We keep getting asked for a piloted quad that lifts a real load, by crews who drop supplies and survey gear where there's no road. I'd like us to build a 13-inch FPV quadcopter for them, about 1,000 a year. It has to carry 6 kg under the belly, held by the two 20 mm straps they already use. Their boxes are stiff, so with a load on it can stand and land on the box, and a touchdown at 0.5 m/s mustn't break anything. They also own the batteries: two 8S packs of 8 Ah, 1.5 kg each, with XT90 connectors, riding on top. I want 10 minutes in the air fully loaded, and full thrust of at least twice the take-off weight for a few seconds at a time.

It goes in the back of a van ready to fly, so no more than 1,050 mm from rotor tip to rotor tip across the diagonal, and under 2.5 kg without the packs. Think dry, dusty fields up to 35 °C, no rain. Picture and control should hold to 8 km in line of sight, and the pilot should be able to set the camera anywhere from level to 30 degrees up before take-off.

People crash these. A broken arm should be swapped in the field in a quarter of an hour with hand tools, without touching the flight electronics. Spares must be the ordinary kind: motors on four M4 screws on a 30 mm circle, propellers on an M6 shaft, flight boards on the 30.5 mm M3 square. Parts and assembly should stay under 900 dollars without batteries. How we make it and who supplies what is up to you.

## Design

I start with the weight. Payload 6 kg, packs 3 kg and an aircraft of up to 2.5 kg give about 11.5 kg at take-off. Each rotor then hovers on 11.5 × 9.81 / 4 = 28.2 N, and twice the weight means at least 57 N a rotor. I set full thrust at 62 N: 4 × 62 / 113 = 2.2 times the weight.

**How far apart the rotors go**

The packs ride on top and stand up into the plane of the propellers, so the body has to lie in the lane between the discs. With each motor 305 mm from the centre, neighbouring motors are 431 mm apart and the lane is 101 mm at its narrowest. The deck is 374 mm long, 116 mm wide at the waist, 75 mm over the bays and 55 mm at the ends, and clears the discs by about 25 mm. At 280 mm reach the rear bay corners would have under 5 mm. At the van limit the reach could be 360 mm, but an arm clamped at 70 mm would then bend (290/235)³ = 1.9 times as far. At 305 mm the tips span 610 + 330 = 940 mm, and nothing has to fold.

The packs lie end to end. The deck's screw heads stand 1.65 mm proud and would press into the cells, so eight EPDM pads, 3 mm thick, carry the packs clear of them. Two 20 mm hook-and-loop straps a pack pass through the slots over the bays.

**Arms that come out without the boards**

Each arm root lies between a bottom and a middle plate, 10 mm apart, against a central key. Two M3 bolts hold it, 32 and 70 mm from the centre. The board stack's screws also pass here, so the root is a fork that slides off its screw. To change an arm, I take out its two bolts, slacken the others, part the motor plug, peel its inner half off the arm and pull. The key is 6 mm thick, so it never holds the plates off the arms.

Solid carbon bars would be light and stiff, but thick carbon sheet works against the cost aim. A solid aluminium bar costs about 60 g more an arm in the root and beam alone, and I have no slack on mass. An open channel twists too easily. I therefore mill an 8 mm 7075 body from below and bond a 2 mm 6061 cover under it. That makes a box 24 × 10 mm outside and 18 × 6 mm inside. Its torsion constant is about 4,290 mm⁴, against 170 for the open channel.

The width comes from the rotor's speed. A beam 16 mm wide, with 2,360 mm⁴, would have its twisting resonance at about 165 Hz with the rotor turning, and full speed is 161 Hz. Mine keeps a 20 mm neck of 3,165 mm⁴ by the plates, to pass the screw heads under the posts. Neck included, it is (200/2,360) / (28/3,165 + 172/4,290) = 1.7 times as stiff in twist, which lifts the resonance to 165 × √1.7 = 215 Hz, a third above full speed.

In bending, I = (24 × 10³ − 18 × 6³)/12 = 1,676 mm⁴, and (20 × 10³ − 10 × 6³)/12 = 1,487 mm⁴ in the neck. There 62 N × 229 mm gives 14.2 N m and 48 MPa. From the outer bolt the arm bends about 2.3 mm. At the two bolts the thrust becomes 62 × 235 / 38 = 383 N at the inner one and 445 N at the outer.

**A box under the belly**

Legs tall enough to straddle a box would add mass, and the brief lets the aircraft stand on its load. The two straps pass through slots in the bottom plate, 100 mm apart. Four EPDM pads stand 3 mm below the bolt heads and meet the box. Each pad lies round a screw that runs through a spacer and the middle plate into a post, so a landing goes straight up to the deck and the packs. The bottom plate is 2.5 mm 6061, laser-cut, as it takes both strap load and arm roots. Unladen, the aircraft stands on four moulded PA6-GF30 feet 30 mm high, which also close the screw pockets under the motors. Feet of 12 mm would leave only 3.5 mm under the pads, too little on a field; these leave 21.5 mm. With a load on, they reach that far down beside the box, so it has to be at least 40 mm high and under 400 mm across one way.

The deck, middle plate, key, camera cheeks and lead bridge are routed phenolic laminate. It is cheap, needs no tooling at this volume, and insulates under a board with live transistors on its underside.

**Motors for standard spares**

The diameter is fixed, so I use three blades to take up the power. They turn directly on 440 rpm/V outrunners, which suit 8S without gears. The torque constant is 60/(2π × 440) = 0.0217 N m/A. Full thrust needs about 1.4 N m at 9,650 rpm, which is 65 A; hover needs about 0.6 N m at 6,500 rpm, near 30 A. The motor is rated for 0.65 N m steady and 1.4 N m peak.

I buy wound stators, magnets and bearings, and turn the base, cap, ring and shaft. Thrust pulls the rotor upward, out of its bearings. An M3 end screw and washer therefore clamp both inner rings and a spacer against the shaft's collar, and the lower outer ring pushes up on a shoulder in the base. The shaft is hardened 420 stainless steel with ground seats. The rotor ring is S355 with a 1.9 mm wall, since it carries the magnets' flux. The air gap is 0.25 mm, so these diameters must run true.

The propellers are moulded in PA6-GF30, two of each hand. Four thousand a year plus crash spares pay for the moulds. Their bores are reamed, and each is balanced on its bore.

**230 amperes in a 25 mm bay**

Four separate controllers on the arms would sit in the wash, but need four boards and long battery leads. One four-channel board, 80 × 124 mm, is cheaper to build and fits the waist. It is screwed to four rigid standoffs, under two finned heat sinks that end 3 mm below the deck. The flight controller stands above it on silicone grommets. The inner arm bolts end 2.5 mm under the board.

Two XT90 plugs share the current: 115 A each at full thrust, against their 120 A peak. That leaves little for an uneven share, so both currents have to be measured on the first aircraft. Four 10 AWG leads run forward; a laminate bridge carries the inner two over the video transmitter's fins and holds the outer two beside them. An ASA tail mount holds the plugs and both antennas, so the deck lifts off with no lead on it. I print the mount, because its leaning antenna seat and cross tunnel would need slides in a mould. Control runs at 915 MHz for reach, and video at 5.8 GHz with up to 3 W. Three 14 AWG leads run along each arm to a plug just outside the plates.

The camera sits between two cheeks whose tabs stand in slots of deck and middle plate. One screw each side is the pivot; a second runs in an arc slot that ends the travel at 0 and 35 degrees.

**Putting it together**

The covers are bonded in a jig. The middle plate gets its press nuts and outer posts, then stands upside down while key, arms, spacers and bottom plate go on. Motors and feet follow, then transmitter, boards, camera and tail. The battery leads are soldered with the bay open, the deck closes it and gets the pack pads, and propellers go on last, after a test without them.

**Check against the brief**

Safe joining of the two packs is missed: the model below doesn't have the pack switches that I ask for under the weak spots. They hold up its release, and nothing is left for them under 2.5 kg.

- Tip to tip: met, 940 mm of the 1,050 allowed.
- Mass without packs: missed by my sum. The pieces of the model add up to about 2.38 kg without the leads. Those take some 115 g, for 2.9 m of 14 AWG at 27 g a metre and 0.55 m of 10 AWG at 67 g, and the packs' straps some 20 g. That makes 2,515 g, and the switches come on top, so the excess has to come out of the aircraft before release; which pieces give it up is still to be worked out. I aimed at 1,980 g, and metal arms and bottom plate take it over that. To be confirmed on the scales.
- Payload of 6 kg and twice the weight in thrust: 2.2 by calculation, to be tested. Full power is for ten seconds at most.
- Ten minutes loaded: 16 Ah × 0.8 / 67 A = 11.5 minutes, to be tested.
- Camera angle: met, 0 to 35 degrees where 0 to 30 is asked.
- Cargo straps, battery connectors and spare-part patterns: met, with slots of 23.75 × 3.5 mm for the 20 mm straps, XT90 plugs, four M4 on a 30 mm circle, an M6 shaft and the 30.5 mm square, except for one board. The speed controller has the 30.5 mm square too, but also needs its corner screws, so that spare comes from us and isn't the ordinary kind. Would you accept that? Each pack has 170 mm of deck, to be checked against the crews' own. Is their lowest box at least 40 mm high, and is every box under 400 mm across one way?
- Arm swap in a quarter of an hour: to be timed.
- Touchdown at 0.5 m/s, 35 °C with dust, and 8 km: to be tested.
- Cost: not costed; parts and assembly have to be priced against the 900 dollars before release. Phenolic plates, laser-cut blanks, one controller board and moulded propellers serve it.

The weak spots are my own trade-offs. The arm's twisting resonance of 215 Hz is only an estimate, so the first aircraft needs a vibration run. Sideways, the wide beam bends at an estimated 85 Hz, between the rotors' 75 Hz in hover without a load and 109 Hz with one. A load of 11.5 × (85/109)² − 5.5 = 1.5 kg hovers right on it. Without a load, the three blades pass the arm at 3 × 75 = 225 Hz, close to its twist. Neither resonance may stay there: the width and walls of beam and neck have to be reworked before release, and the run must then cover both hovers and the loads between them. The cover may yield locally from an estimated 79 N, only 1.3 times full thrust, so the first arm gets a proof load. No fuse or diode separates the packs: they must be charged alike and plugged in together, and one alone must not fly at full power. As a full pack could set an empty one alight, each plus lead needs an electronic switch that joins the packs only once their voltages agree, with a current sensor that throttles the motors back before a plug passes 120 A. Closed, the switches still let braking current return to the packs. Their transistors, their cooling at 115 A and their place in the rear bay have to be worked out. Without a load, the pads clear the ground by 21.5 mm, and the arms sag up to 1 mm of that under the packs, so stones and stubble higher than 20 mm still reach the belly. Do the crews' fields call for taller feet, and would their boxes be high enough for those?

design.py (build123d, millimetres) builds the pieces and their assembly, and ends with product, the parts list, where each made piece names the folder of its shop programs. Its other words: bodies: what moves as one, the first standing still; joins: how the copies of a body hold; joints: a tree, each at 0 in the pose drawn; holds_by: the pair that keeps a setting, or hand, or load; flexible: thin and springy; stops: copies that meet at the end of a range; cables: drawn only; order: each copy with the way it comes from, and how far; show: about six seconds of the product at work; in_place: wound, tied or threaded where it sits; yearly: how many are made in a year; spec: the ratings, loads, sizes and flows of such a product; drives: what moves each axis; tools: tool points with their payload; balances: it walks, flies, swims or balances. Part 1 of 2:

FILE: design.py
"""13-inch heavy-lift FPV quadcopter. The nose points to -y, the aircraft's left to +x."""
import functools
import math

from build123d import *


# ---------------------------------------------------------------- layout
REACH = 305  # centre to motor axis: a 610 diagonal
ARM_ANGLES = {"front left": -45, "front right": -135, "rear right": 135, "rear left": 45}
BLADE_ANGLES = {"front left": 92, "front right": 83, "rear right": 19, "rear left": 28}
CLOCKWISE = ("front left", "rear right")
PLATE_T = 3
DECK_T = 2.5
ARM_T = 10
POST_D, POST_L = 6, 25
BOTTOM_T = 2.5
ARM_Z = 30  # the height of the feet, which keep the belly off the ground
BOTTOM_Z = ARM_Z - BOTTOM_T
MIDDLE_Z = ARM_Z + ARM_T
BAY_Z = MIDDLE_Z + PLATE_T
DECK_Z = BAY_Z + POST_L
TOP_Z = DECK_Z + DECK_T
M2_CLEAR, M3_CLEAR, M4_CLEAR = 2.2, 3.2, 4.3
PRESS_NUT_HOLE = 4.2
PRESS_NUT_D, PRESS_NUT_SHANK, PRESS_NUT_BITE = 5.56, 1.5, 0.08  # KF2-M3; its 4.68 knurl is drawn as a tight shank
STACK, STACK_SCREW_L = 30.5, 40  # the usual M3 square of flight boards
RELIEF_R = 1.1  # corner reliefs of tabs and their slots


def both(points):
    """Points and their images across the centre line."""
    return [(s * x, *rest) for x, *rest in points for s in (1, -1)]


def quad(points):
    """Points and their images in all four quarters."""
    return [(x, s * y) for x, y in both(points) for s in (1, -1)]


def polar(r, angle):
    return r * math.cos(math.radians(angle)), r * math.sin(math.radians(angle))


# ---------------------------------------------------------------- plates; corners are (x, y, radius)
NOSE_HALF, BAY_HALF, WAIST_HALF = 27.5, 37.5, 58
NOSE_Y, TAIL_Y = -186, 188
BODY_SIDE = [(18, NOSE_Y, 4), (NOSE_HALF, NOSE_Y, 4.5), (NOSE_HALF, -152, 6), (BAY_HALF, -142, 5), (BAY_HALF, -90, 9), (WAIST_HALF, -77, 5),
             (WAIST_HALF, 77, 5), (BAY_HALF, 90, 9), (BAY_HALF, 147, 5), (NOSE_HALF, 157, 6), (NOSE_HALF, TAIL_Y, 7)]
DECK_NOSE = (10, -175, 14)  # cut back over the lens
MIDDLE_NOSE = (12, -182, 10)
TAIL_POSTS = both([(22, 182)])
FLOOR_POSTS = both([(22.5, -181)]) + TAIL_POSTS + quad([(52, 71)])
CARGO_POST = (24.5, 73)
CARGO_POSTS = quad([CARGO_POST])  # their lower screws also tie the bottom plate
POSTS = FLOOR_POSTS + CARGO_POSTS
CENTRE_SLIT = (38.5, 45, 4)  # y, length, width
STRAP_SLOT = (30.5, 0, 50, 9)  # x, y, length, width
EDGE_SLOT = (52.7, 37.5, 47, 4)
BAY_SLOT = (31.5, 110, 60, 5)
PACK_PAD = (16, 30, 3)  # width, length, thickness; holds the packs clear of the deck's screw heads
PACK_PADS = quad([(27, 45), (20, 118)])  # between the deck's windows
BONE_WINDOW = [(5, 22, 10), (10, 11, 3), (17, 11, 3), (17, 24, 3), (13, 29, 4), (13, 49, 4), (17, 54, 3), (17, 67, 3), (10, 67, 3), (5, 56, 10)]
SIDE_WINDOW = [(39, 11, 2.5), (48, 13, 4), (48, 58, 6), (40, 66, 2), (39, 48, 4), (36.5, 44, 4), (36.5, 33, 4), (39, 29, 4)]
TRIANGLE_WINDOW = [(6, 72, 1.5), (18, 84, 1.5), (6, 85, 1.5)]
CROSS_WINDOW = [(12, 92, 5), (17, 88, 3), (23, 88, 2.5), (23, 99, 4)]
NOSE_SLOT = (-136, 11, 3)  # y, length, width
DECK_HOLES = [(0, -107, 5), (0, 133, 3), *both([(18.5, -141, 4), (3, -149, 3), (9, 116, 3)])]  # x, y, diameter
FLOOR_WINDOWS = [(0, -62, 28, 42), (0, 58, 28, 34), (0, 118, 20, 40), (0, 172, 24, 14), (0, -141, 22, 14)]  # x, y, width, length

# ---------------------------------------------------------------- arms; x runs out from the aircraft's centre
ARM_W = 24  # puts the twisting resonance a third above full speed
ROOT_W, FORK_W = 20, 4.4  # the fork slides over the stack screw, so an arm is changed without the boards
ROOT_SIDE = [(15, 6.5, 2.5), (28, ROOT_W / 2, 8)]  # bears on the key
ARM_SIDE = [(92, ROOT_W / 2, 20), (104, ARM_W / 2, 20), (REACH - 34, ARM_W / 2, 12)]  # the neck passes the screw heads under the posts
PAD_SIDE = [(-5, 25, 3), (12, 17, 80), (29, 12, 3)]  # from the motor axis; the flank is hollow
ARM_BOLTS = (32, 70)  # neither stands under a transistor
STACK_R = STACK / math.sqrt(2)
SHAFT_OPENING = 12
ARM_EDGE = 0.5  # spares the leads, and leads the root into the key
COVER_T = 2  # the bonded underside, which closes the arm to a box
ARM_BODY_T = ARM_T - COVER_T
ARM_SKIN, SEAT_T, POCKET_R = 2, 3, 2.8  # what the pockets in the underside leave over them
ARM_POCKETS = [(36, 66, 14), (76, 110, 10), (104, 272, 18)]  # from, to, width; the last two run together; lands of at least 3 are left for the bond
PAD_POCKET = [(-29, 8, 6.5), (-14, 15.5, 6.5), (10, 15.5, 6.5), (27, 10.3, 6.5)]  # from the motor axis
KEY_HALF, KEY_T, KEY_PLAY = 21, 6, 0.2  # thinner than the arms, so that the plates clamp those
CARGO_Y, CARGO_SLOT = 50, (21, 22, 3.5)  # two 20 mm straps, each between the arm roots and a pair of posts; the slots' x, length and width
CARGO_PAD = (19, 7, 6)  # outside, bore, thickness
EAR_R = CARGO_PAD[0] / 2
EAR_IN, EAR_OUT, EAR_END = CARGO_POST[0] - EAR_R, CARGO_POST[0] + EAR_R, CARGO_POST[1] + EAR_R
BOTTOM_SIDE = [(WAIST_HALF, 52, 6), (50, 60, 6), (EAR_OUT, 60, 6), (EAR_OUT, EAR_END, EAR_R), (EAR_IN, EAR_END, EAR_R), (EAR_IN, 68, 5)]
BOTTOM_WINDOW = [(14, 0, 14), (52, 38, 3)]  # half of one, between two arms and the side rail
TIES = (127, 232)
TIE_W, TIE_T, TIE_HEAD = 2.5, 1, (4.7, 5, 3.6)
FOOT_FLANGE, FOOT_WALL, FOOT_TAIL, FOOT_BLEND = 1.5, 1.8, -30, 0.5
SKID_D, SKID_EDGE, SKID_DRAIN = (30, 24), 3, (6, 3)  # diameters at flange and ground; radius and diameter of two drains
FOOT_HOLES, FOOT_THREAD_L, FOOT_DRILL_L = [(-4, 19.5), (-4, -19.5)], 5.5, 6.5  # M3, from the motor axis
DRAFT = 2

# ---------------------------------------------------------------- motor 4214, 12 slots, 14 poles; z from its mounting face
MOTOR_D = 49
MOTOR_PCD, MOTOR_SCREW = 30, 4  # four M4 on a 30 circle
MOTOR_HOLES = [polar(MOTOR_PCD / 2, 45 + 90 * k) for k in range(4)]
BASE_D, BASE_T, BASE_EDGE = 39, 5.5, 0.8
NOTCH_W, NOTCH_IN, NOTCH_R = 13, 12.5, 3.5  # air and leads pass here
STEP_D, TUBE_D, TUBE_BORE, TUBE_TOP = 22, 19, 13, 27.5
BEARING_BORE, BEARING_D, BEARING_W, BEARING_RACE = 6, 15, 5, 8.9  # 696
BEARING_SEAT = BEARING_D - 0.015  # N7, tight up to 100 C
JOURNAL = BEARING_BORE - 0.005  # g5; the end screw clamps both inner rings and their spacer against the collar
LOWER_BEARING_Z = 2
UPPER_BEARING_Z = TUBE_TOP - BEARING_W
SPACER_Z = LOWER_BEARING_Z + BEARING_W
SPACER_L = UPPER_BEARING_Z - SPACER_Z  # of the base's metal, and paired with it within 0.02
SPACER_BORE, SPACER_D, SPACER_RIM = 6.2, 8.6, (12.4, 1.5)  # the rim centres it until the shaft comes
LEAD_IN = 0.3
SLOTS, POLES = 12, 14
STATOR_D, STATOR_H, STATOR_Z, STATOR_YOKE, STATOR_PLAY = 42, 14, 11, 24, 0.04
TOOTH_W, SHOE_T, SLOT_GAP = 3.4, 1.3, 2.2
COILS = [(12.4, 5.8, 1.8), (19, 9.2, 3)]  # radius, width, end turns
AIR_GAP, MAGNET_W = 0.25, 7.5
RING_Z, RING_TOP, RING_EDGE = 7, 28, 0.8
RING_WALL = 1.9  # carries the magnets' flux below the steel's knee
RING_BORE = MOTOR_D - 2 * RING_WALL
RING_LEAD_IN = 1  # for the magnets
SPIGOT_L, SPIGOT_BORE, SPIGOT_TIGHT = 3, 42.6, 0.08
FINGER_L, FINGER_D, MAGNET_PLAY = 2.5, RING_BORE - 0.1, 0.06  # a finger stands between each two magnets
PUTTY = (4, 2, 0.8)  # a dab in the skirt balances each bell to G6.3, 0.6 g mm
CAP_CEILING, CAP_RIM, CAP_EDGE, CAP_NECK, SEAT_Z, SEAT_D = 29, 31.5, 1.5, 34.5, 36, 19
CAP_WINDOWS = 6
SERRATIONS, SERRATION_FROM, SERRATION_W, SERRATION_DEPTH = 12, 5.5, 1.5, 0.3  # they bite into the propeller's hub
CAP_WINDOW = [(11, 2.7, 2.2), (19.5, 8, 3), (21.3, 0, 15)]  # half of one
SHAFT_D, SHAFT_TOP, THREAD_L, SHAFT_TIP = 6, 61, 14, 0.7  # M6 propeller thread
HUB_BORE, HUB_TIGHT, COLLAR_D = 7, 0.03, 8.8
STUD_PLAY = 0.03  # in the propeller's bore
SHAFT_END = LOWER_BEARING_Z + 0.5  # inside the lower ring, so that the washer bears on that ring
END_THREAD_L, END_DRILL_L = 7, 9.5  # M3
END_WASHER = (9, 3.2, 0.8)

# ---------------------------------------------------------------- propeller, 13 inch, 8 inch pitch on the chord line; z from its seat
PROP_R, BLADES, TIP_R = 165, 3, 3
PROP_HUB_D, PROP_HUB_H, PROP_BORE, PROP_PARTING = 20, 13, SHAFT_D, 6  # the bore is reamed, and the propeller balanced on it
HUB_EDGE, HUB_GROOVE = 0.8, (7.3, 1.4, 0.6)  # the ring round the washer's seat: radius, width, depth
PROP_POCKET = (6.2, 2.4, 62, 10.5)  # between the blades: radius, width, degrees, depth
PIN_DRAFT = 0.6  # of the pockets
BLADE_LAND, BLADE_CAMBER = 0.8, 0.035
ROOT_LANDS = {5: 4, 11: 3, 18: 1.5}  # by radius: the edges grow blunt toward the hub, so that the root has no thin corner
# radius, trailing edge y, leading edge y, their heights, thickness
BLADE = [(5, -8, 8, 3.8, 8.2, 4.7), (11, -8, 7.6, 3.5, 8.6, 4.7), (18, -9.4, 8.4, 2.7, 9.4, 4.6), (30, -14, 11, 0.8, 10.8, 4.4), (45, -17.5, 13.5, -0.2, 11.4, 4.1),
         (60, -18, 15, -0.2, 11.5, 3.9), (80, -17, 15, 0.8, 11.4, 3.5), (100, -15, 14, 2.4, 11, 3), (120, -12.5, 12.5, 4, 10.6, 2.5),
         (140, -9.8, 10.2, 5.5, 10.1, 2), (153, -8, 8.4, 6.3, 9.8, 1.7), (166, -6, 6.4, 7, 9.5, 1.3)]
M6_WASHER = (12, 6.4, 1.6)

# ---------------------------------------------------------------- leads and motor plugs
LEAD_D, LEAD_PITCH = 3.5, 3.8  # 14 AWG silicone
POWER_D, RED = 5.5, "#c81e32"  # 10 AWG silicone
CORE_D = 0.9  # 28 AWG silicone
SLEEVE_X, SLEEVE_L, SLEEVE_T = REACH - 37, 11, 0.6
PLUG_X, PLUG_L, PLUG_W, PLUG_H, PLUG_PITCH, PLUG_AXIS = 103, 10, 20, 10.5, 6, 5.2  # PLUG_X is the seam; without its 4 mm contacts
PLUG_NOSE = (6, 17.6, 7.4)
PLUG_GRIP = (2, 0.8, 12, 0.3)  # three grooves in each half: pitch, width, length, depth
LOOM_Y = 83  # the signal leads reach the floor here

# ---------------------------------------------------------------- boards
BOARD_T, BOARD_HOLE = 1.6, 4.6
GROMMET_D, GROMMET_BORE, GROMMET_H = 6.5, 3.6, 8  # its free height, and the length of its sleeve
GROMMET_FLANGE, GROMMET_SLEEVE_BORE = 0.6, 3.1  # the nut seats on the sleeves, whose flanges squeeze the lips by a tenth
GROMMET_LIP = (GROMMET_H - GROMMET_FLANGE - BOARD_T) / 2
PRESS_NUT_H = 1.5
M3_WASHER = (7, 3.2, 0.5)
GROMMET_Z = BAY_Z + PRESS_NUT_H
ESC_Z = GROMMET_Z + GROMMET_FLANGE + GROMMET_LIP
STACK_TOP = GROMMET_Z + 2 * GROMMET_H
FC_Z = ESC_Z + GROMMET_H
STACK_HOLES = quad([(STACK / 2, STACK / 2)])
ESC_W, ESC_L, FC_W, BOARD_R = 80, 124, 37, 3
ESC_TOP = ESC_Z + BOARD_T
ESC_MOUNTS, STANDOFF_H = quad([(36, 46)]), ESC_Z - BAY_Z  # the board's corners are screwed to rigid standoffs
PHASE_X, PHASE_Y, PHASE_HOLE = 36.5, (10, 23, 36), 2.6
BATTERY_X, BATTERY_Y, BATTERY_HOLE = (11.5, -11.5), 57, 5  # plus, minus; each takes two leads
FILTER_X, FILTER_Y, FILTER_HOLE = (16, 10), -58, 1.6  # plus, minus
FET_X, FET_PITCH, FET_SIZE = 29.6, (PHASE_Y[1] - PHASE_Y[0]) / 2, (6, 5, 1)
FETS = quad([(FET_X, y + side * FET_PITCH / 2) for y in PHASE_Y for side in (1, -1)])
SINK_X, SINK_L, SINK_BASE, SINK_SPACER = 26.4, 98, 2.4, 2
SINK_FINS, SINK_FIN, SINK_GAP, SINK_FIN_H = 4, 1, 2.8, 11
SINK_W = SINK_FINS * (SINK_FIN + SINK_GAP) - SINK_GAP
SINK_NOTCH = 16  # the USB plug passes here
SINK_SCREWS = (-46, 0, 46)  # M2
SINK_HOLES = both([(SINK_X, y) for y in SINK_SCREWS])
SH_D, SH_H, SH_PLUG = 4.3, 2.9, 2.4  # JST SH, 1 mm pitch
ESC_SOCKET = (-1, -29)  # x, y of its mouth
FC_SOCKETS = {"esc": (-3.5, -17.5), "camera": (7, -17.5), "video": (4.5, 17.5), "receiver": (-4.5, 17.5)}
VTX_Y, VTX_W, VTX_L, VTX_SPACER, VTX_SINK = 118, 58, 38, 3, (52, 22, 6)
VTX_Z, VTX_SOCKET_X = BAY_Z + VTX_SPACER, 2.5
VTX_HOLES = [(x, VTX_Y + y) for x, y in STACK_HOLES]
RX_Y, RX_SIZE, RX_RECESS, UFL = 148, (22, 13, 4), 5, (2, 1.3)
CAN_D, CAN_L, CAN_X, CAN_Y, CAN_PITCH, CAN_PIN = 16, 25, 19, (-105, -121), 7.5, 5
CAN_TIE_X, TIE_SLOT = 6, (5, 2.6)

# ---------------------------------------------------------------- camera
CAMERA_Y, CAMERA_Z = -172, BAY_Z + POST_L / 2
CAMERA_W, CAMERA_BACK, CAMERA_FRONT = 19, 7.5, 7  # the usual 19 mm micro mount
BARREL_D, HOOD_D, HOOD_FROM, HOOD_TO, GLASS_D = 14, 19, 11, 17, 14
TILT, LOCK_R = 35, 5.2
CHEEK_T, CHEEK_X = DECK_T, (CAMERA_W + DECK_T) / 2
CHEEK_FRONT, CHEEK_BACK, CHEEK_TOP_BACK = -178, -150, -160
UPPER_TAB, LOWER_TAB, TAB_LEAD_IN = (-169, 8), (-164, 16), 0.5  # y, length
TAB_PLAY = 0.05  # the slots are cut to the sheet as measured
CHEEK_PINCH = 0.1  # the cheeks are this much taller than the posts, so that the deck clamps them
CHEEK_WINDOW = [(-161, 4.5, 1.5), (-153, 4.5, 1.5), (-161, 19, 1.5)]  # y, height over the floor

# ---------------------------------------------------------------- tail
XT_X, XT_Y = 13, 169
XT_NOSE, XT_BODY, XT_PROUD, XT_DEPTH = (20.8, 10.2), (22.4, 11.8), 2, 11  # XT90, without its ribs
XT_PITCH, XT_PIN, XT_CUP, XT_CUP_L = 11, 4.5, 6, 9
XT_CUP_Z = DECK_Z - XT_DEPTH - XT_CUP_L
XT_CORE = 3.6  # the bared lead lies in a notch across its cup
XT_PLAY, PRINT_PLAY, GLUE_PLAY = 0.25, 0.25, 0.15
# x of each pin, plus first, and the way its lead leaves, in degrees from straight ahead toward +x
BATTERY_PINS = [(x + s * XT_PITCH / 2, math.copysign(70, x) if s * x > 0 else 0) for x in (XT_X, -XT_X) for s in (1, -1)]
INNER_X = XT_X - XT_PITCH / 2  # the inner two leads run straight ahead from their pins
BRIDGE_SPACER, BRIDGE_BAR, BRIDGE_R = 8, 7.5, 1.5  # the lead bridge stands on the transmitter's screws, 2 over its fins
BRIDGE_Z = VTX_Z + BOARD_T + BRIDGE_SPACER
LEAD_Z = BRIDGE_Z + DECK_T + POWER_D / 2
RAIL_TIES = (-7, 7)  # y from the transmitter's middle
WING_TIE, WING_TURN, WING = (30.5, -20), 25, (4.3, 10)  # where an outer lead is tied, and how far it points inward; the wing's reach past it and its width
WELL_W, COAX_WAY = 6.6, (4, 8)  # each cup and its lead lie in a well of their own
MOUNT_Z, MOUNT_EAR_T = BAY_Z + 11.5, 5
MOUNT_HALF, MOUNT_EAR_Y, MOUNT_WALL_Y, MOUNT_BACK_Y, MOUNT_END_Y = 26.5, 151, 160.5, 178, 212
MOUNT_SIDE = [(MOUNT_HALF, MOUNT_EAR_Y, 3), (MOUNT_HALF, MOUNT_BACK_Y, 2), (22, MOUNT_BACK_Y, 0), (22, TAIL_Y, 0), (20, TAIL_Y + 2, 2), (20, MOUNT_END_Y, 4)]
MOUNT_RIB = (13, 209.5, 11, 3, 2.5)  # beside the antenna: x, y, length, width, height
MOUNT_SCREWS = both([(8, 182), (21, 156)])
INSERT_D, INSERT_L, INSERT_TIGHT = 4, 5, 0.08
LEAN, SMA_Y, SMA_Z, SMA_WALL = 25, 200, DECK_Z + 0.5, 3
LAYER_STEP = 0.06  # the layers stand this far proud of a sloping seat
SMA_D, SMA_AF, SMA_NUT_H, SMA_THREAD_L = 6.35, 8, 2, 11  # SMA, 1/4-36
SMA_WASHER = (10, 6.5, 0.6)
SMA_PLUG_Z, SMA_PLUG_H, FERRULE = 6, 8, (5, 5)
STALK_D, STALK_TOP, NECK, RADOME = 4, 122, (8, 8), (32, 27, 13)
RADOME_LIP, RADOME_DIMPLE = (0.6, 2), (9, 6, 2)  # the rim of its floor; diameters and depth of the hollow in its top
DIPOLE_Y, DIPOLE_Z, DIPOLE_SPAN, DIPOLE_WIRE, DIPOLE_BARREL, DIPOLE_TIP = 206.5, MOUNT_Z + 4, 136, 1.6, (6, 48), (4.5, 14)

UP = (Align.CENTER, Align.CENTER, Align.MIN)
DOWN = (Align.CENTER, Align.CENTER, Align.MAX)


# ================================================================ sketches
def rounded(corners):
    """A polygon with a radius at each corner."""
    if sum(a[0] * b[1] - b[0] * a[1] for a, b in zip(corners, corners[1:] + corners[:1])) < 0:
        corners = corners[::-1]
    bends, points = [], [Vector(x, y) for x, y, _ in corners]
    for before, here, after, (_, _, r) in zip(points[-1:] + points, points, points[1:] + points[:1], corners):
        back, on = (before - here).normalized(), (after - here).normalized()
        half = math.acos(back.dot(on)) / 2
        bends.append((here + back * r / math.tan(half), here + (back + on).normalized() * (r / math.sin(half) - r), here + on * r / math.tan(half)))
    edges = []
    for (start, middle, end), following in zip(bends, bends[1:] + bends[:1]):
        if start != end:
            edges.append(Edge.make_three_point_arc(start, middle, end))
        if end != following[0]:
            edges.append(Edge.make_line(end, following[0]))
    return Sketch([Face(Wire(edges))])


def about_y(side):
    """The corners of one side, closed by their image in -x."""
    return side + [(-x, y, r) for x, y, r in side[::-1] if x]


def about_x(side):
    return side + [(x, -y, r) for x, y, r in side[::-1] if y]


def flipped(corners, sx, sy):
    return [(sx * x, sy * y, r) for x, y, r in corners]


def tab_slots(tab):
    """The two slots for a tab of the cheeks, with reliefs for its square corners."""
    y, length = tab
    with BuildSketch() as sketch:
        with Locations(*both([(CHEEK_X, y)])):
            Rectangle(CHEEK_T + TAB_PLAY, length + TAB_PLAY)
            with GridLocations(CHEEK_T + TAB_PLAY, length + TAB_PLAY - 2 * RELIEF_R, 2, 2):
                Circle(RELIEF_R)
    return sketch.sketch


def xt_outline(size, play=0.0):
    """The keyed outline of an XT90: square at plus, bevelled at minus."""
    x, y = size[0] / 2 + play, size[1] / 2 + play
    return rounded(about_x([(x, y, 1.5), (3 - x, y, 1.5), (-x, y - 3, 1.5)]))


def xt_pair(size, play):
    with BuildSketch() as sketch:
        with Locations(*both([(XT_X, XT_Y)])):
            add(xt_outline(size, play))
    return sketch.sketch


def arm_pockets():
    """The pockets in the underside of an arm's root and beam."""
    return [rounded(about_x([(start, width / 2, POCKET_R), (end, width / 2, POCKET_R)])) for start, end, width in ARM_POCKETS]


def pad_pocket():
    return rounded(about_x([(REACH + x, y, r) for x, y, r in PAD_POCKET]))


def arm_holes():
    return [polar(r, a) for a in ARM_ANGLES.values() for r in (STACK_R, *ARM_BOLTS)]


def turned(profile):
    """A half section of (radius, z) points, ready to revolve about z."""
    with BuildSketch(Plane.XZ) as sketch:
        Polygon(*profile, align=None)
    return sketch.sketch


def make_top_deck():
    with BuildPart() as deck:
        extrude(rounded(about_y([DECK_NOSE, *BODY_SIDE])), DECK_T)
        with BuildSketch():
            for sy in (1, -1):
                add(rounded(flipped(about_y(CROSS_WINDOW), 1, sy)))
                for sx in (1, -1):
                    for window in (BONE_WINDOW, SIDE_WINDOW, TRIANGLE_WINDOW):
                        add(rounded(flipped(window, sx, sy)))
                with Locations((0, sy * CENTRE_SLIT[0])):
                    SlotOverall(*CENTRE_SLIT[1:], rotation=90)
            with Locations(*both([STRAP_SLOT[:2]])):
                RectangleRounded(STRAP_SLOT[3], STRAP_SLOT[2], 3)
            for x, y, length, width in (EDGE_SLOT, BAY_SLOT):
                with Locations(*quad([(x, y)])):
                    SlotOverall(length, width, rotation=90)
            with Locations((0, NOSE_SLOT[0])):
                SlotOverall(*NOSE_SLOT[1:])
            add(xt_pair(XT_NOSE, XT_PLAY))
            add(tab_slots(UPPER_TAB))
        extrude(amount=DECK_T, mode=Mode.SUBTRACT)
        with Locations(*POSTS, *MOUNT_SCREWS):
            Hole(M3_CLEAR / 2)
        for x, y, d in DECK_HOLES:
            with Locations((x, y)):
                Hole(d / 2)
    return deck.part


def make_middle_plate():
    with BuildPart() as plate:
        extrude(rounded(about_y([MIDDLE_NOSE, *BODY_SIDE])), PLATE_T)
        with BuildSketch():
            for x, y, width, length in FLOOR_WINDOWS:
                with Locations((x, y)):
                    RectangleRounded(width, length, 5)
            with Locations(*both([(WAIST_HALF - 10, 0)])):
                SlotOverall(STRAP_SLOT[2], STRAP_SLOT[3], rotation=90)
            with Locations(*[(CAN_TIE_X, y) for y in (CAN_Y[0] + (CAN_D + TIE_SLOT[1]) / 2, CAN_Y[1] - (CAN_D + TIE_SLOT[1]) / 2)]):
                SlotOverall(TIE_SLOT[0] + TIE_SLOT[1] / 2, TIE_SLOT[1])
            add(tab_slots(LOWER_TAB))
        extrude(amount=PLATE_T, mode=Mode.SUBTRACT)
        with Locations(*POSTS):
            Hole(M3_CLEAR / 2)
        with Locations(*arm_holes(), *VTX_HOLES, *ESC_MOUNTS, (0, 0)):
            Hole(PRESS_NUT_HOLE / 2)
    return plate.part


def make_bottom_plate():
    """Ties the arm roots together and carries the payload; its four ears are screwed through spacers to the posts."""
    with BuildPart() as plate:
        extrude(rounded(about_y(about_x(BOTTOM_SIDE[::-1]))), BOTTOM_T)
        with BuildSketch():
            for sx in (1, -1):
                add(rounded(flipped(about_x(BOTTOM_WINDOW), sx, 1)))
            with Locations(*quad([(CARGO_SLOT[0], CARGO_Y)])):
                SlotOverall(CARGO_SLOT[1] + CARGO_SLOT[2] / 2, CARGO_SLOT[2], rotation=90)
        extrude(amount=BOTTOM_T, mode=Mode.SUBTRACT)
        Hole(SHAFT_OPENING / 2)
        with Locations(*arm_holes(), *CARGO_POSTS):
            Hole(M3_CLEAR / 2)
    return plate.part


def make_cargo_pad():
    """Lies round a screw head under a post, 3 proud of the arm bolts: a laden touchdown goes straight up to the deck and its packs."""
    outside, bore, thick = CARGO_PAD
    with BuildPart() as pad:
        Cylinder(outside / 2, thick, align=UP)
        Hole(bore / 2)
    return pad.part


def make_pack_pad():
    with BuildPart() as pad:
        Box(*PACK_PAD, align=UP)
    return pad.part


def arm_outline():
    return rounded(about_x([*ROOT_SIDE, *ARM_SIDE, *[(REACH + x, y, r) for x, y, r in PAD_SIDE]]))


def make_arm():
    with BuildPart() as arm:
        extrude(arm_outline(), ARM_BODY_T)
        chamfer(arm.faces().sort_by(Axis.Z)[-1].edges(), ARM_EDGE)
        with BuildSketch():
            SlotCenterToCenter(2 * STACK_R, FORK_W)
        extrude(amount=ARM_BODY_T, mode=Mode.SUBTRACT)
        for pocket in arm_pockets():
            extrude(pocket, ARM_BODY_T - ARM_SKIN, mode=Mode.SUBTRACT)
        extrude(pad_pocket(), ARM_BODY_T - SEAT_T, mode=Mode.SUBTRACT)
        with Locations(*[(x, 0) for x in ARM_BOLTS]):
            Hole(M3_CLEAR / 2)
        with Locations((REACH, 0)):
            Hole(SHAFT_OPENING / 2)
            with Locations(*MOTOR_HOLES):
                Hole(M4_CLEAR / 2)
            with Locations(*FOOT_HOLES):
                Cylinder(1.5, FOOT_THREAD_L, align=UP, mode=Mode.SUBTRACT)
                Cylinder(1.25, FOOT_DRILL_L, align=UP, mode=Mode.SUBTRACT)
    return arm.part


def make_arm_cover():
    """Bonded over the arm's whole underside; the arm bolts clamp one end and the foot's screws the other."""
    with BuildPart() as cover:
        extrude(arm_outline(), COVER_T)
        with BuildSketch():
            SlotCenterToCenter(2 * STACK_R, FORK_W)
            add(pad_pocket())
        extrude(amount=COVER_T, mode=Mode.SUBTRACT)
        with Locations(*[(x, 0) for x in ARM_BOLTS], *[(REACH + x, y) for x, y in FOOT_HOLES]):
            Hole(M3_CLEAR / 2)
    return cover.part


def make_root_key():
    with BuildPart() as key:
        with BuildSketch() as outline:
            Rectangle(2 * KEY_HALF, 2 * KEY_HALF)
            with PolarLocations(0, 4, 45):
                add(offset(arm_outline(), KEY_PLAY, mode=Mode.PRIVATE), mode=Mode.SUBTRACT)
            fillet([v for v in outline.vertices() if max(abs(v.X), abs(v.Y)) > KEY_HALF - 0.01], 1)
        extrude(amount=KEY_T)
        Hole(M3_CLEAR / 2)
    return key.part


def make_camera_cheek():
    """Lies flat: x is the aircraft's y, y the height over the bay's floor."""
    pivot, low, top = (CAMERA_Y, CAMERA_Z - BAY_Z), -CHEEK_PINCH / 2, POST_L + CHEEK_PINCH / 2
    with BuildPart() as cheek:
        with BuildSketch():
            add(rounded([(CHEEK_FRONT, low, 1), (CHEEK_BACK, low, 1), (CHEEK_BACK, 7, 4), (CHEEK_TOP_BACK, top, 1), (CHEEK_FRONT, top, 1)]))
            for (y, length), root, end in ((LOWER_TAB, low, -PLATE_T), (UPPER_TAB, top, POST_L + DECK_T)):
                add(rounded([(y - length / 2, root, 0), (y + length / 2, root, 0), (y + length / 2, end, TAB_LEAD_IN), (y - length / 2, end, TAB_LEAD_IN)]))
                with Locations((y - length / 2 - RELIEF_R, root), (y + length / 2 + RELIEF_R, root)):
                    Circle(RELIEF_R, mode=Mode.SUBTRACT)
            add(rounded(CHEEK_WINDOW), mode=Mode.SUBTRACT)
            SlotArc(Edge.make_circle(LOCK_R, Plane((*pivot, 0)), -TILT, 0), M2_CLEAR, mode=Mode.SUBTRACT)
        extrude(amount=CHEEK_T)
        with Locations(pivot):
            Hole(M2_CLEAR / 2)
    return cheek.part


def wing(side):
    """Where an outer battery lead is tied to the bridge; the lead lies along y."""
    return Pos(side * WING_TIE[0], WING_TIE[1]) * Rot(0, 0, -side * WING_TURN)


def make_lead_bridge():
    """Insulating laminate. Its two rails carry the inner battery leads over the transmitter's fins, and its wings hold the outer ones beside them."""
    near, far, rail = (STACK - BRIDGE_BAR) / 2, (STACK + BRIDGE_BAR) / 2, INNER_X + POWER_D / 2
    front, back = [(wing(1) * Pos(WING[0], s * WING[1] / 2)).position for s in (-1, 1)]
    slope = math.tan(math.radians(WING_TURN))
    with BuildPart() as bridge:
        extrude(rounded(about_y([(front.X + (far + front.Y) / slope, -far, BRIDGE_BAR), (front.X, front.Y, BRIDGE_R), (back.X, back.Y, BRIDGE_R), (back.X + (near + back.Y) / slope, -near, BRIDGE_BAR),
                                 (rail, -near, BRIDGE_R), (rail, near, BRIDGE_R), (far, near, 2 * BRIDGE_R), (far, far, 2 * BRIDGE_R)])), DECK_T)
        with BuildSketch():
            RectangleRounded(2 * (rail - POWER_D), 2 * near, BRIDGE_R)
            with Locations(wing(1), wing(-1)):
                with GridLocations(POWER_D + TIE_SLOT[1], 0, 2, 1):
                    SlotCenterToCenter(TIE_W, TIE_SLOT[1], rotation=90)
        extrude(amount=DECK_T, mode=Mode.SUBTRACT)
        with Locations(*STACK_HOLES):
            Hole(M3_CLEAR / 2)
    return bridge.part


def foot_outline():
    (x0, y0, _), (x1, y1, _) = (ARM_SIDE[-1][0] - REACH, *ARM_SIDE[-1][1:]), PAD_SIDE[0]
    return rounded(about_x([(FOOT_TAIL, y0 + (y1 - y0) * (FOOT_TAIL - x0) / (x1 - x0), 3), *PAD_SIDE]))


def make_foot():
    """Closes the pocket under a motor and has two screws of its own. Lies on the face that meets the arm; its hollow skid points to +z."""
    wide, narrow = SKID_D[0] / 2, SKID_D[1] / 2
    with BuildPart() as room:
        Cone(wide - FOOT_WALL, narrow - FOOT_WALL, ARM_Z - FOOT_WALL, align=UP)
        fillet(room.edges().sort_by(Axis.Z)[-1], SKID_EDGE - FOOT_WALL)
    with BuildPart() as foot:
        extrude(foot_outline(), FOOT_FLANGE)
        with Locations((0, 0, FOOT_FLANGE)):
            Cone(wide, narrow, ARM_Z - FOOT_FLANGE, align=UP)
        fillet(foot.edges().sort_by(Axis.Z)[-1], SKID_EDGE)
        fillet([e for e in foot.edges().filter_by(GeomType.CIRCLE) if abs(e.radius - wide) < 0.01], FOOT_BLEND)
        add(room.part, mode=Mode.SUBTRACT)
        with GridLocations(2 * SKID_DRAIN[0], 0, 2, 1):
            Hole(SKID_DRAIN[1] / 2)
        with Locations(*FOOT_HOLES):
            Hole(M3_CLEAR / 2)
    return foot.part


def sma_seat():
    return Plane(origin=(0, SMA_Y, SMA_Z), x_dir=(1, 0, 0), z_dir=(0, *polar(1, 90 - LEAN)))


def make_tail_mount():
    """Stands on the middle plate between the tail posts and holds the battery plugs, the SMA jack and the dipole, so the deck carries no lead."""
    with BuildPart() as mount:
        extrude(Pos(0, 0, MOUNT_Z) * rounded(about_y(MOUNT_SIDE)), TOP_Z - MOUNT_Z)
        with Locations((0, TAIL_Y + 0.5, DECK_Z)):  # the deck lies here
            Box(60, 60, 5, align=(Align.CENTER, Align.MAX, Align.MIN), mode=Mode.SUBTRACT)
        with BuildSketch(Plane.YZ):  # the front ears rise from the wall
            Polygon((MOUNT_EAR_Y - 1, MOUNT_Z), (MOUNT_WALL_Y, MOUNT_Z), (MOUNT_EAR_Y - 1, DECK_Z - MOUNT_EAR_T), align=None)
        extrude(amount=30, both=True, mode=Mode.SUBTRACT)
        with BuildSketch(Plane.XY.offset(BAY_Z)):  # the base
            add(rounded(about_y([(MOUNT_HALF, MOUNT_WALL_Y, 0), MOUNT_SIDE[1]])))
        extrude(amount=MOUNT_Z - BAY_Z)
        with BuildSketch(Plane.XY.offset(TOP_Z)):
            with Locations(*both([MOUNT_RIB[:2]])):
                SlotOverall(*MOUNT_RIB[2:4])
        extrude(amount=MOUNT_RIB[4])
        with Locations(*[(x, y, BAY_Z) for x, y in TAIL_POSTS]):
            Cylinder(POST_D / 2 + PRINT_PLAY, POST_L, align=UP, mode=Mode.SUBTRACT)
        with BuildSketch(Plane.XY.offset(DECK_Z)):
            add(xt_pair(XT_BODY, PRINT_PLAY))
        extrude(amount=-XT_DEPTH, mode=Mode.SUBTRACT)
        with BuildSketch(Plane.XY.offset(DECK_Z)):  # open above, so that a plug drops in with its leads soldered on
            for x, turn in BATTERY_PINS:
                with Locations(Pos(x, XT_Y) * Rot(0, 0, turn)):
                    Circle(WELL_W / 2)
                    Rectangle(WELL_W, 20, align=(Align.CENTER, Align.MAX))
        extrude(amount=XT_CUP_Z - 1 - DECK_Z, mode=Mode.SUBTRACT)
        with Locations((0, XT_Y, BAY_Z)):
            Box(COAX_WAY[0], 2 * (MOUNT_BACK_Y - XT_Y), COAX_WAY[1], align=UP, mode=Mode.SUBTRACT)
        with Locations(*[(x, y, DECK_Z) for x, y in MOUNT_SCREWS]):
            Hole((INSERT_D - INSERT_TIGHT) / 2, INSERT_L + 1)
        with BuildSketch(sma_seat().offset(-LAYER_STEP)):
            Circle(SMA_AF * 0.8)
        extrude(amount=10, mode=Mode.SUBTRACT)
        with BuildSketch(sma_seat()):
            Circle(SMA_D / 2 + PRINT_PLAY)
        extrude(amount=-SMA_WALL, mode=Mode.SUBTRACT)
        with BuildSketch(sma_seat().offset(-SMA_WALL)):  # keeps the jack from turning
            RegularPolygon(SMA_AF / 2 + PRINT_PLAY, 6, major_radius=False, rotation=30)
        extrude(amount=-20, mode=Mode.SUBTRACT)
        with BuildSketch(Plane.YZ):
            with Locations((DIPOLE_Y, DIPOLE_Z)):
                Circle(DIPOLE_BARREL[0] / 2 + GLUE_PLAY)
                Rectangle(3, 6, align=(Align.CENTER, Align.MAX))  # for its lead
                Rectangle(DIPOLE_BARREL[0] / 2 + GLUE_PLAY, DIPOLE_BARREL[0] / 2 + GLUE_PLAY, rotation=45, align=(Align.MIN, Align.MIN))  # a pointed roof prints without support
        extrude(amount=30, both=True, mode=Mode.SUBTRACT)
    return mount.part


# ================================================================ motor
def base_profile():
    seat, bore, tube = BEARING_SEAT / 2, TUBE_BORE / 2, TUBE_D / 2
    return [(seat + LEAD_IN, 0), (BASE_D / 2 - LEAD_IN, 0), (BASE_D / 2, LEAD_IN), (BASE_D / 2, BASE_T - BASE_EDGE), (BASE_D / 2 - BASE_EDGE, BASE_T),
            (STEP_D / 2, BASE_T), (STEP_D / 2, STATOR_Z), (tube, STATOR_Z), (tube, TUBE_TOP - LEAD_IN), (tube - LEAD_IN, TUBE_TOP),
            (seat + LEAD_IN, TUBE_TOP), (seat, TUBE_TOP - LEAD_IN), (seat, UPPER_BEARING_Z), (bore, UPPER_BEARING_Z),
            (bore, SPACER_Z), (seat, SPACER_Z), (seat, LEAD_IN)]


def make_motor_base():
    with BuildPart() as base:
        revolve(turned(base_profile()), Axis.Z)
        with BuildSketch():
            with PolarLocations(NOTCH_IN + 8, 4):
                RectangleRounded(16, NOTCH_W, NOTCH_R)
        extrude(amount=BASE_T, mode=Mode.SUBTRACT)
        with Locations(*MOTOR_HOLES):
            Cylinder(MOTOR_SCREW / 2, BASE_T, align=UP, mode=Mode.SUBTRACT)
    return base.part


def make_bearing_spacer():
    bore, out, rim, low, high = SPACER_BORE / 2, SPACER_D / 2, SPACER_RIM[0] / 2, (SPACER_L - SPACER_RIM[1]) / 2, (SPACER_L + SPACER_RIM[1]) / 2
    with BuildPart() as spacer:
        revolve(turned([(bore + LEAD_IN, 0), (out, 0), (out, low), (rim, low), (rim, high), (out, high), (out, SPACER_L), (bore + LEAD_IN, SPACER_L),
                        (bore, SPACER_L - LEAD_IN), (bore, LEAD_IN)]), Axis.Z)
    return spacer.part


def cap_profile():
    bore, spigot, finger, seat = HUB_BORE / 2, (RING_BORE + SPIGOT_TIGHT) / 2, FINGER_D / 2, RING_TOP - SPIGOT_L
    low = seat - FINGER_L
    return [(bore + LEAD_IN, CAP_CEILING), (SPIGOT_BORE / 2, CAP_CEILING), (SPIGOT_BORE / 2, low), (finger - LEAD_IN, low), (finger, low + LEAD_IN), (finger, seat), (spigot, seat + LEAD_IN),
            (spigot, RING_TOP), (MOTOR_D / 2, RING_TOP), (MOTOR_D / 2, CAP_RIM - CAP_EDGE), (MOTOR_D / 2 - CAP_EDGE, CAP_RIM),
            (SEAT_D / 2, CAP_NECK), (SEAT_D / 2, SEAT_Z - LEAD_IN), (SEAT_D / 2 - LEAD_IN, SEAT_Z), (bore, SEAT_Z), (bore, CAP_CEILING + LEAD_IN)]


def make_bell_cap():
    with BuildPart() as cap:
        revolve(turned(cap_profile()), Axis.Z)
        with BuildSketch(Plane.XY.offset(RING_TOP - SPIGOT_L)):  # the magnets' seats
            with PolarLocations(SPIGOT_BORE / 2, POLES):
                Rectangle(5, MAGNET_W + MAGNET_PLAY)
        extrude(amount=-FINGER_L, mode=Mode.SUBTRACT)
        with BuildSketch(Plane.XY.offset(CAP_CEILING)):
            with PolarLocations(0, CAP_WINDOWS):
                add(rounded(about_x(CAP_WINDOW)))
        extrude(amount=SEAT_Z - CAP_CEILING, mode=Mode.SUBTRACT)
        with BuildSketch(Plane.XY.offset(SEAT_Z)):
            with PolarLocations(SEAT_D / 2, SERRATIONS):
                SlotCenterToCenter(SEAT_D - 2 * SERRATION_FROM, SERRATION_W)
        extrude(amount=-SERRATION_DEPTH, mode=Mode.SUBTRACT)
    return cap.part


def make_rotor_ring():
    out, bore = MOTOR_D / 2, RING_BORE / 2
    with BuildPart() as ring:
        revolve(turned([(bore, RING_Z + RING_LEAD_IN), (bore + LEAD_IN, RING_Z), (out - RING_EDGE, RING_Z), (out, RING_Z + RING_EDGE), (out, RING_TOP),
                        (bore + LEAD_IN, RING_TOP), (bore, RING_TOP - LEAD_IN)]), Axis.Z)
    return ring.part


def make_balancing_putty():
    width, height, thick = PUTTY
    with BuildPart() as dab:
        with BuildSketch(Plane.XY.offset(RING_Z + RING_LEAD_IN)):
            Circle(RING_BORE / 2)
            Circle(RING_BORE / 2 - thick, mode=Mode.SUBTRACT)
            Rectangle(MOTOR_D, width, align=(Align.MIN, Align.CENTER), mode=Mode.INTERSECT)
        extrude(amount=height)
    return dab.part


def make_motor_shaft():
    r, stud, journal, seat, collar, tip = SHAFT_D / 2, (SHAFT_D - STUD_PLAY) / 2, JOURNAL / 2, (HUB_BORE + HUB_TIGHT) / 2, COLLAR_D / 2, SHAFT_TIP
    with BuildPart() as shaft:
        revolve(turned([(0, SHAFT_END), (journal - LEAD_IN, SHAFT_END), (journal, SHAFT_END + LEAD_IN), (journal, TUBE_TOP), (collar, TUBE_TOP), (collar, CAP_CEILING), (seat, CAP_CEILING),
                        (seat, SEAT_Z - 1), (stud, SEAT_Z - 0.2), (stud, SHAFT_TOP - THREAD_L), (r, SHAFT_TOP - THREAD_L), (r, SHAFT_TOP - tip), (r - tip, SHAFT_TOP), (0, SHAFT_TOP)]), Axis.Z)
        with Locations((0, 0, SHAFT_END)):
            Cylinder(1.5, END_THREAD_L, align=UP, mode=Mode.SUBTRACT)
            Cylinder(1.25, END_DRILL_L, align=UP, mode=Mode.SUBTRACT)
    return shaft.part


def make_stator_core():
    with BuildPart() as core:
        with BuildSketch(Plane.XY.offset(STATOR_Z)):
            Circle(STATOR_D / 2)
            Circle(STATOR_D / 2 - SHOE_T, mode=Mode.SUBTRACT)
            with PolarLocations(STATOR_D / 2, SLOTS, 180 / SLOTS):
                Rectangle(4 * SHOE_T, SLOT_GAP, mode=Mode.SUBTRACT)
            with PolarLocations(0, SLOTS):
                Rectangle((STATOR_D - SHOE_T) / 2, TOOTH_W, align=(Align.MIN, Align.CENTER))
            Circle(STATOR_YOKE / 2)
            Circle((TUBE_D + STATOR_PLAY) / 2, mode=Mode.SUBTRACT)
        extrude(amount=STATOR_H)
    return core.part


def make_stator_winding():
    middle = STATOR_Z + STATOR_H / 2
    with BuildPart() as coil:
        for r, width, ends in COILS:
            with BuildSketch(Plane.YZ.offset(r)):
                with Locations((0, middle)):
                    RectangleRounded(width, STATOR_H + 2 * ends, ends * 0.9)
        loft()
        with Locations((0, 0, middle)):
            Box(STATOR_D, TOOTH_W, STATOR_H, mode=Mode.SUBTRACT)
    with BuildPart() as winding:
        with Locations((0, 0, STATOR_Z - 2.6)):  # the links from coil to coil
            Cylinder(COILS[0][0] + 2, 1.4, align=UP)
            Hole(COILS[0][0] + 0.6)
        with PolarLocations(0, SLOTS):
            add(coil.part)
    return winding.part


def make_magnet():
    with BuildPart() as magnet:
        with BuildSketch(Plane.XY.offset(STATOR_Z)):
            Circle(RING_BORE / 2 - 0.02)
            Circle(STATOR_D / 2 + AIR_GAP, mode=Mode.SUBTRACT)
            Rectangle(MOTOR_D, MAGNET_W, align=(Align.MIN, Align.CENTER), mode=Mode.INTERSECT)
        extrude(amount=STATOR_H)
        chamfer(magnet.edges().filter_by(Axis.X), LEAD_IN)
    return magnet.part


def make_ring(outside, bore, height):
    """A plain washer, spacer or bearing ring, standing on z = 0."""
    with BuildPart() as ring:
        Cylinder(outside / 2, height, align=UP)
        Hole(bore / 2)
    return ring.part


def make_bearing_outer():
    out, bore, edge = BEARING_D / 2, BEARING_RACE / 2 + 0.1, 0.3
    with BuildPart() as ring:
        revolve(turned([(bore, edge), (out - 1.2, edge), (out - 1.2, 0), (out, 0), (out, BEARING_W), (out - 1.2, BEARING_W), (out - 1.2, BEARING_W - edge), (bore, BEARING_W - edge)]), Axis.Z)
    return ring.part

def camber_point(row, t):
    """(y, z) on the mean line of a blade section, from the leading edge (t = 0) to the trailing edge (1)."""
    _, y_back, y_front, z_back, z_front, _ = row
    return y_front + (y_back - y_front) * t, z_front + (z_back - z_front) * t + 4 * BLADE_CAMBER * (y_front - y_back) * t * (1 - t)


def blade_side(row, side):
    points, land = [], ROOT_LANDS.get(row[0], BLADE_LAND)
    for t in (0, 0.04, 0.12, 0.3, 0.5, 0.75, 1):
        y, z = camber_point(row, t)
        points.append((y, z + side * (land + (row[5] - land) * 2.6 * math.sqrt(t) * (1 - t)) / 2))
    return points


@functools.cache
def make_propeller_ccw():
    with BuildPart() as blade:
        for row in BLADE:
            upper, lower = blade_side(row, 1), blade_side(row, -1)
            with BuildSketch(Plane.YZ.offset(row[0])):
                with BuildLine():
                    Spline(*upper)
                    Line(upper[-1], lower[-1])
                    Spline(*lower[::-1])
                    Line(lower[0], upper[0])
                make_face()
        loft()
        with BuildSketch(Plane.XY.offset(-PROP_HUB_H)):  # the square tip with its rounded corners
            add(rounded([(0, -PROP_R, 0), (PROP_R, BLADE[-1][1] + 1, TIP_R), (PROP_R, BLADE[-1][2] - 1, TIP_R), (0, PROP_R, 0)]))
        extrude(amount=3 * PROP_HUB_H, mode=Mode.INTERSECT)
    hub, lean = PROP_HUB_D / 2, math.tan(math.radians(DRAFT))
    radius, width, arc, depth = PROP_POCKET
    ring, wide, deep = HUB_GROOVE
    with BuildPart() as propeller:
        revolve(turned([(0, 0), (hub - PROP_PARTING * lean, 0), (hub, PROP_PARTING), (hub - (PROP_HUB_H - PROP_PARTING) * lean, PROP_HUB_H), (0, PROP_HUB_H)]), Axis.Z)
        fillet(propeller.edges().sort_by(Axis.Z)[-1], HUB_EDGE)
        revolve(turned([(ring - wide / 2, PROP_HUB_H), (ring - wide / 4, PROP_HUB_H - deep), (ring + wide / 4, PROP_HUB_H - deep), (ring + wide / 2, PROP_HUB_H)]), Axis.Z, mode=Mode.SUBTRACT)
        with PolarLocations(0, BLADES):
            add(blade.part)
        Hole(PROP_BORE / 2)
        with BuildSketch():
            with PolarLocations(0, BLADES, 180 / BLADES):
                SlotArc(Edge.make_circle(radius, Plane.XY, -arc / 2, arc / 2), width)
        extrude(amount=depth, taper=PIN_DRAFT, mode=Mode.SUBTRACT)
    return propeller.part


def make_propeller_cw():
    with BuildPart() as propeller:
        add(mirror(make_propeller_ccw(), Plane.XZ, mode=Mode.PRIVATE))
    return propeller.part


# ================================================================ boards
def make_speed_controller():
    with BuildPart() as board:
        with BuildSketch():
            RectangleRounded(ESC_W, ESC_L, BOARD_R)
        extrude(amount=BOARD_T)
        for places, d in ((STACK_HOLES, BOARD_HOLE), (quad([(PHASE_X, y) for y in PHASE_Y]), PHASE_HOLE),
                          ([(x, BATTERY_Y) for x in BATTERY_X], BATTERY_HOLE), ([(x, FILTER_Y) for x in FILTER_X], FILTER_HOLE), (SINK_HOLES, M2_CLEAR), (ESC_MOUNTS, M3_CLEAR)):
            with Locations(*places):
                Hole(d / 2)
    return board.part


def make_transistor():
    with BuildPart() as transistor:
        Box(*FET_SIZE, align=UP)
    return transistor.part


def make_thermal_pad():
    """As squeezed between the six transistors of a channel and their sink."""
    with BuildPart() as pad:
        Box(FET_SIZE[0], PHASE_Y[-1] - PHASE_Y[0] + FET_PITCH + FET_SIZE[1], SINK_SPACER - FET_SIZE[2], align=UP)
    return pad.part


def sink_outline():
    """The extruded section in x and z; the fins run fore and aft, with the wind."""
    points, top = [(-SINK_W / 2, 0), (SINK_W / 2, 0)], SINK_BASE + SINK_FIN_H
    for k in range(SINK_FINS):
        x = SINK_W / 2 - k * (SINK_FIN + SINK_GAP)
        points += [(x, SINK_BASE)] * (k > 0) + [(x, top), (x - SINK_FIN, top)] + [(x - SINK_FIN, SINK_BASE)] * (k < SINK_FINS - 1)
    return points


def make_controller_sink():
    with BuildPart() as sink:
        with BuildSketch(Plane.XZ):
            Polygon(*sink_outline(), align=None)
        extrude(amount=SINK_L / 2, both=True)
        with Locations((0, 0, SINK_BASE)):
            Box(SINK_W, SINK_NOTCH, SINK_FIN_H, align=UP, mode=Mode.SUBTRACT)
        with Locations(*[(0, y) for y in SINK_SCREWS]):
            Hole(1)
    return sink.part


def make_flight_controller():
    with BuildPart() as board:
        with BuildSketch():
            RectangleRounded(FC_W, FC_W, BOARD_R)
        extrude(amount=BOARD_T)
        with Locations(*STACK_HOLES):
            Hole(BOARD_HOLE / 2)
    return board.part


def make_grommet():
    """As squeezed between the flange of its sleeve and the next flange or washer."""
    with BuildPart() as grommet:
        Cylinder(GROMMET_D / 2, GROMMET_H - GROMMET_FLANGE, align=UP)
        chamfer(grommet.edges().filter_by(GeomType.CIRCLE), 0.4)
        with Locations((0, 0, GROMMET_LIP)):
            Cylinder(GROMMET_D / 2, BOARD_T, align=UP, mode=Mode.SUBTRACT)
            Cylinder(BOARD_HOLE / 2, BOARD_T, align=UP)
        Hole(GROMMET_BORE / 2)
    return grommet.part


def make_grommet_sleeve():
    with BuildPart() as sleeve:
        Cylinder(GROMMET_D / 2, GROMMET_FLANGE, align=UP)
        Cylinder(GROMMET_BORE / 2, GROMMET_H, align=UP)
        Hole(GROMMET_SLEEVE_BORE / 2)
    return sleeve.part


def make_sh_socket(ways):
    """Its mouth is at the origin and faces -y."""
    with BuildPart() as socket:
        Box(ways + 2, SH_D, SH_H, align=(Align.CENTER, Align.MIN, Align.MIN))
        with Locations((0, 0, SH_H / 2)):
            Box(ways + 0.8, SH_D - 1.3, SH_H - 1, align=(Align.CENTER, Align.MIN, Align.CENTER), mode=Mode.SUBTRACT)
    return socket.part


def make_sh_plug(ways):
    with BuildPart() as plug:
        with Locations((0, 0, SH_H / 2)):
            Box(ways + 0.7, SH_D - 1.4, SH_H - 1.1, align=(Align.CENTER, Align.MIN, Align.CENTER))
            Box(ways + 2, SH_PLUG, SH_H - 0.2, align=(Align.CENTER, Align.MAX, Align.CENTER))
    return plug.part


def make_transmitter():
    with BuildPart() as board:
        with BuildSketch():
            RectangleRounded(VTX_W, VTX_L, BOARD_R)
        extrude(amount=BOARD_T)
        with Locations(*STACK_HOLES):
            Hole(M3_CLEAR / 2)
        with Locations((0, VTX_L / 2 - 2.5, BOARD_T), (VTX_SOCKET_X, 2.5 - VTX_L / 2, BOARD_T)):  # MMCX and lead sockets
            Box(7, 5, 3.4, align=UP)
    return board.part


def make_transmitter_sink():
    with BuildPart() as sink:
        with Locations((0, 0, BOARD_T)):
            Box(*VTX_SINK, align=UP)
        with Locations((0, 0, BOARD_T + 2)):
            with GridLocations(4, 0, 12, 1):
                Box(2.6, VTX_SINK[1], VTX_SINK[2], align=UP, mode=Mode.SUBTRACT)
    return sink.part


def make_receiver():
    with BuildPart() as receiver:
        Box(*RX_SIZE, align=UP)
        fillet(receiver.edges().filter_by(Axis.X), 1)
        with Locations((0, (RX_SIZE[1] - RX_RECESS) / 2, BOARD_T)):  # the U.FL socket of the dipole
            Box(RX_RECESS, RX_RECESS, RX_SIZE[2], align=UP, mode=Mode.SUBTRACT)
            Cylinder(UFL[0] / 2, UFL[1], align=UP)
    return receiver.part


def make_capacitor():
    """Lies along x, its two legs at +x, plus above."""
    with BuildPart() as can:
        with BuildSketch(Plane.YZ):
            Circle(CAN_D / 2)
        extrude(amount=-CAN_L)
        fillet(can.edges().filter_by(GeomType.CIRCLE), 1)
        with BuildSketch(Plane.YZ):
            with GridLocations(0, CAN_PITCH, 1, 2):
                Circle(0.5)
        extrude(amount=CAN_PIN)
    return can.part


# ================================================================ camera; the origin is its pivot
def make_camera():
    with BuildPart() as camera:
        with Locations((0, -CAMERA_FRONT, 0)):
            Box(CAMERA_W, CAMERA_FRONT + CAMERA_BACK, CAMERA_W, align=(Align.CENTER, Align.MIN, Align.CENTER))
        chamfer(camera.edges().filter_by(Axis.X), 1.5)
        for start, end, d in ((CAMERA_FRONT, HOOD_FROM, BARREL_D), (HOOD_FROM, HOOD_TO, HOOD_D)):
            with BuildSketch(Plane.XZ.offset(start)):
                Circle(d / 2)
            extrude(amount=end - start)
        chamfer(camera.faces().sort_by(Axis.Y)[0].edges(), 0.8)
        with BuildSketch(Plane.XZ.offset(HOOD_TO)):
            Circle(GLASS_D / 2)
        extrude(amount=-1.5, mode=Mode.SUBTRACT)
        for side in (1, -1):
            with BuildSketch(Plane.YZ.offset(side * CAMERA_W / 2)):
                with Locations((0, 0), (LOCK_R, 0)):
                    Circle(1)
            extrude(amount=-side * 4.5, mode=Mode.SUBTRACT)
    return camera.part


def make_lens():
    with BuildPart() as lens:
        with BuildSketch():
            with BuildLine():
                Polyline((0, -HOOD_TO - 0.8), (0, 1.5 - HOOD_TO), (GLASS_D / 2, 1.5 - HOOD_TO), (GLASS_D / 2, 0.7 - HOOD_TO))
                TangentArc((0, -HOOD_TO - 0.8), (GLASS_D / 2, 0.7 - HOOD_TO), tangent=(1, 0))
            make_face()
        revolve(axis=Axis.Y)
    return lens.part


# ================================================================ plugs, ties and antennas
def motor_plug_half(way):
    with BuildPart() as half:
        with BuildSketch(Plane.YZ):
            add(rounded(about_y([(PLUG_W / 2, 0, 0.8), (PLUG_W / 2, PLUG_H, 1.2)])))
        extrude(amount=way * PLUG_L)
        chamfer(half.faces().filter_by(Axis.X).edges(), 0.4)
        with BuildSketch(Plane.YZ.offset(way * PLUG_L)):
            with Locations(*[(k * PLUG_PITCH, PLUG_AXIS) for k in (-1, 0, 1)]):
                Circle(LEAD_D / 2 + 0.4)
        extrude(amount=-way * 2, mode=Mode.SUBTRACT)
        with Locations((way * PLUG_L / 2, 0, PLUG_H)):
            with GridLocations(PLUG_GRIP[0], 0, 3, 1):
                Box(*PLUG_GRIP[1:], align=DOWN, mode=Mode.SUBTRACT)
    return half.part


def plug_nose(play):
    _, width, high = PLUG_NOSE
    x, y = width / 2 + play, high / 2 + play
    return Plane.YZ * Pos(0, PLUG_AXIS) * rounded(about_y([(x, -y, 0.5), (x, y - 2, 0.5), (x - 2, y, 0.5)]))


def make_motor_plug():
    with BuildPart() as plug:
        add(motor_plug_half(1))
        extrude(plug_nose(0), PLUG_NOSE[0], dir=(-1, 0, 0))
    return plug.part


def make_motor_socket():
    with BuildPart() as socket:
        add(motor_plug_half(-1))
        extrude(plug_nose(0.05), PLUG_NOSE[0] + 0.2, dir=(-1, 0, 0), mode=Mode.SUBTRACT)
    return socket.part


def make_lead_sleeve():
    with BuildPart() as sleeve:
        with BuildSketch(Plane.YZ):
            with Locations((0, SLEEVE_T + LEAD_PITCH / 2)):
                RectangleRounded(3 * LEAD_PITCH + 2 * SLEEVE_T, LEAD_PITCH + 2 * SLEEVE_T, 2)
                RectangleRounded(3 * LEAD_PITCH, LEAD_PITCH, 2 - SLEEVE_T, mode=Mode.SUBTRACT)
        extrude(amount=SLEEVE_L)
    return sleeve.part


def tie_round(bundle, low):
    """A cable tie drawn tight round a bundle in the yz plane, with its head under z = low."""
    with BuildPart() as tie:
        with BuildSketch(Plane.YZ):
            add(offset(bundle, TIE_T, mode=Mode.PRIVATE))
            add(bundle, mode=Mode.SUBTRACT)
        extrude(amount=TIE_W / 2, both=True)
        with Locations((0, 0, low)):
            Box(*TIE_HEAD, align=DOWN)
    return tie.part


def make_arm_tie():
    return tie_round(rounded(about_y([(ARM_W / 2, 0, 0), (ARM_W / 2, ARM_T, 0), (LEAD_PITCH + 1.2, ARM_T + LEAD_PITCH, 1.8)])), 0)


def make_capacitor_tie():
    half = (CAN_Y[0] - CAN_Y[1] + CAN_D) / 2
    return tie_round(rounded(about_y([(half, -PLATE_T, 0), (half, CAN_D, CAN_D / 2)])), -PLATE_T)


def make_lead_tie():
    """Round one battery lead, whose axis is x, and the bridge at -y; its head stands beside the lead."""
    r = POWER_D / 2
    return tie_round(rounded(about_x([(-r - DECK_T, r, 0), (r, r, r)])), -r)
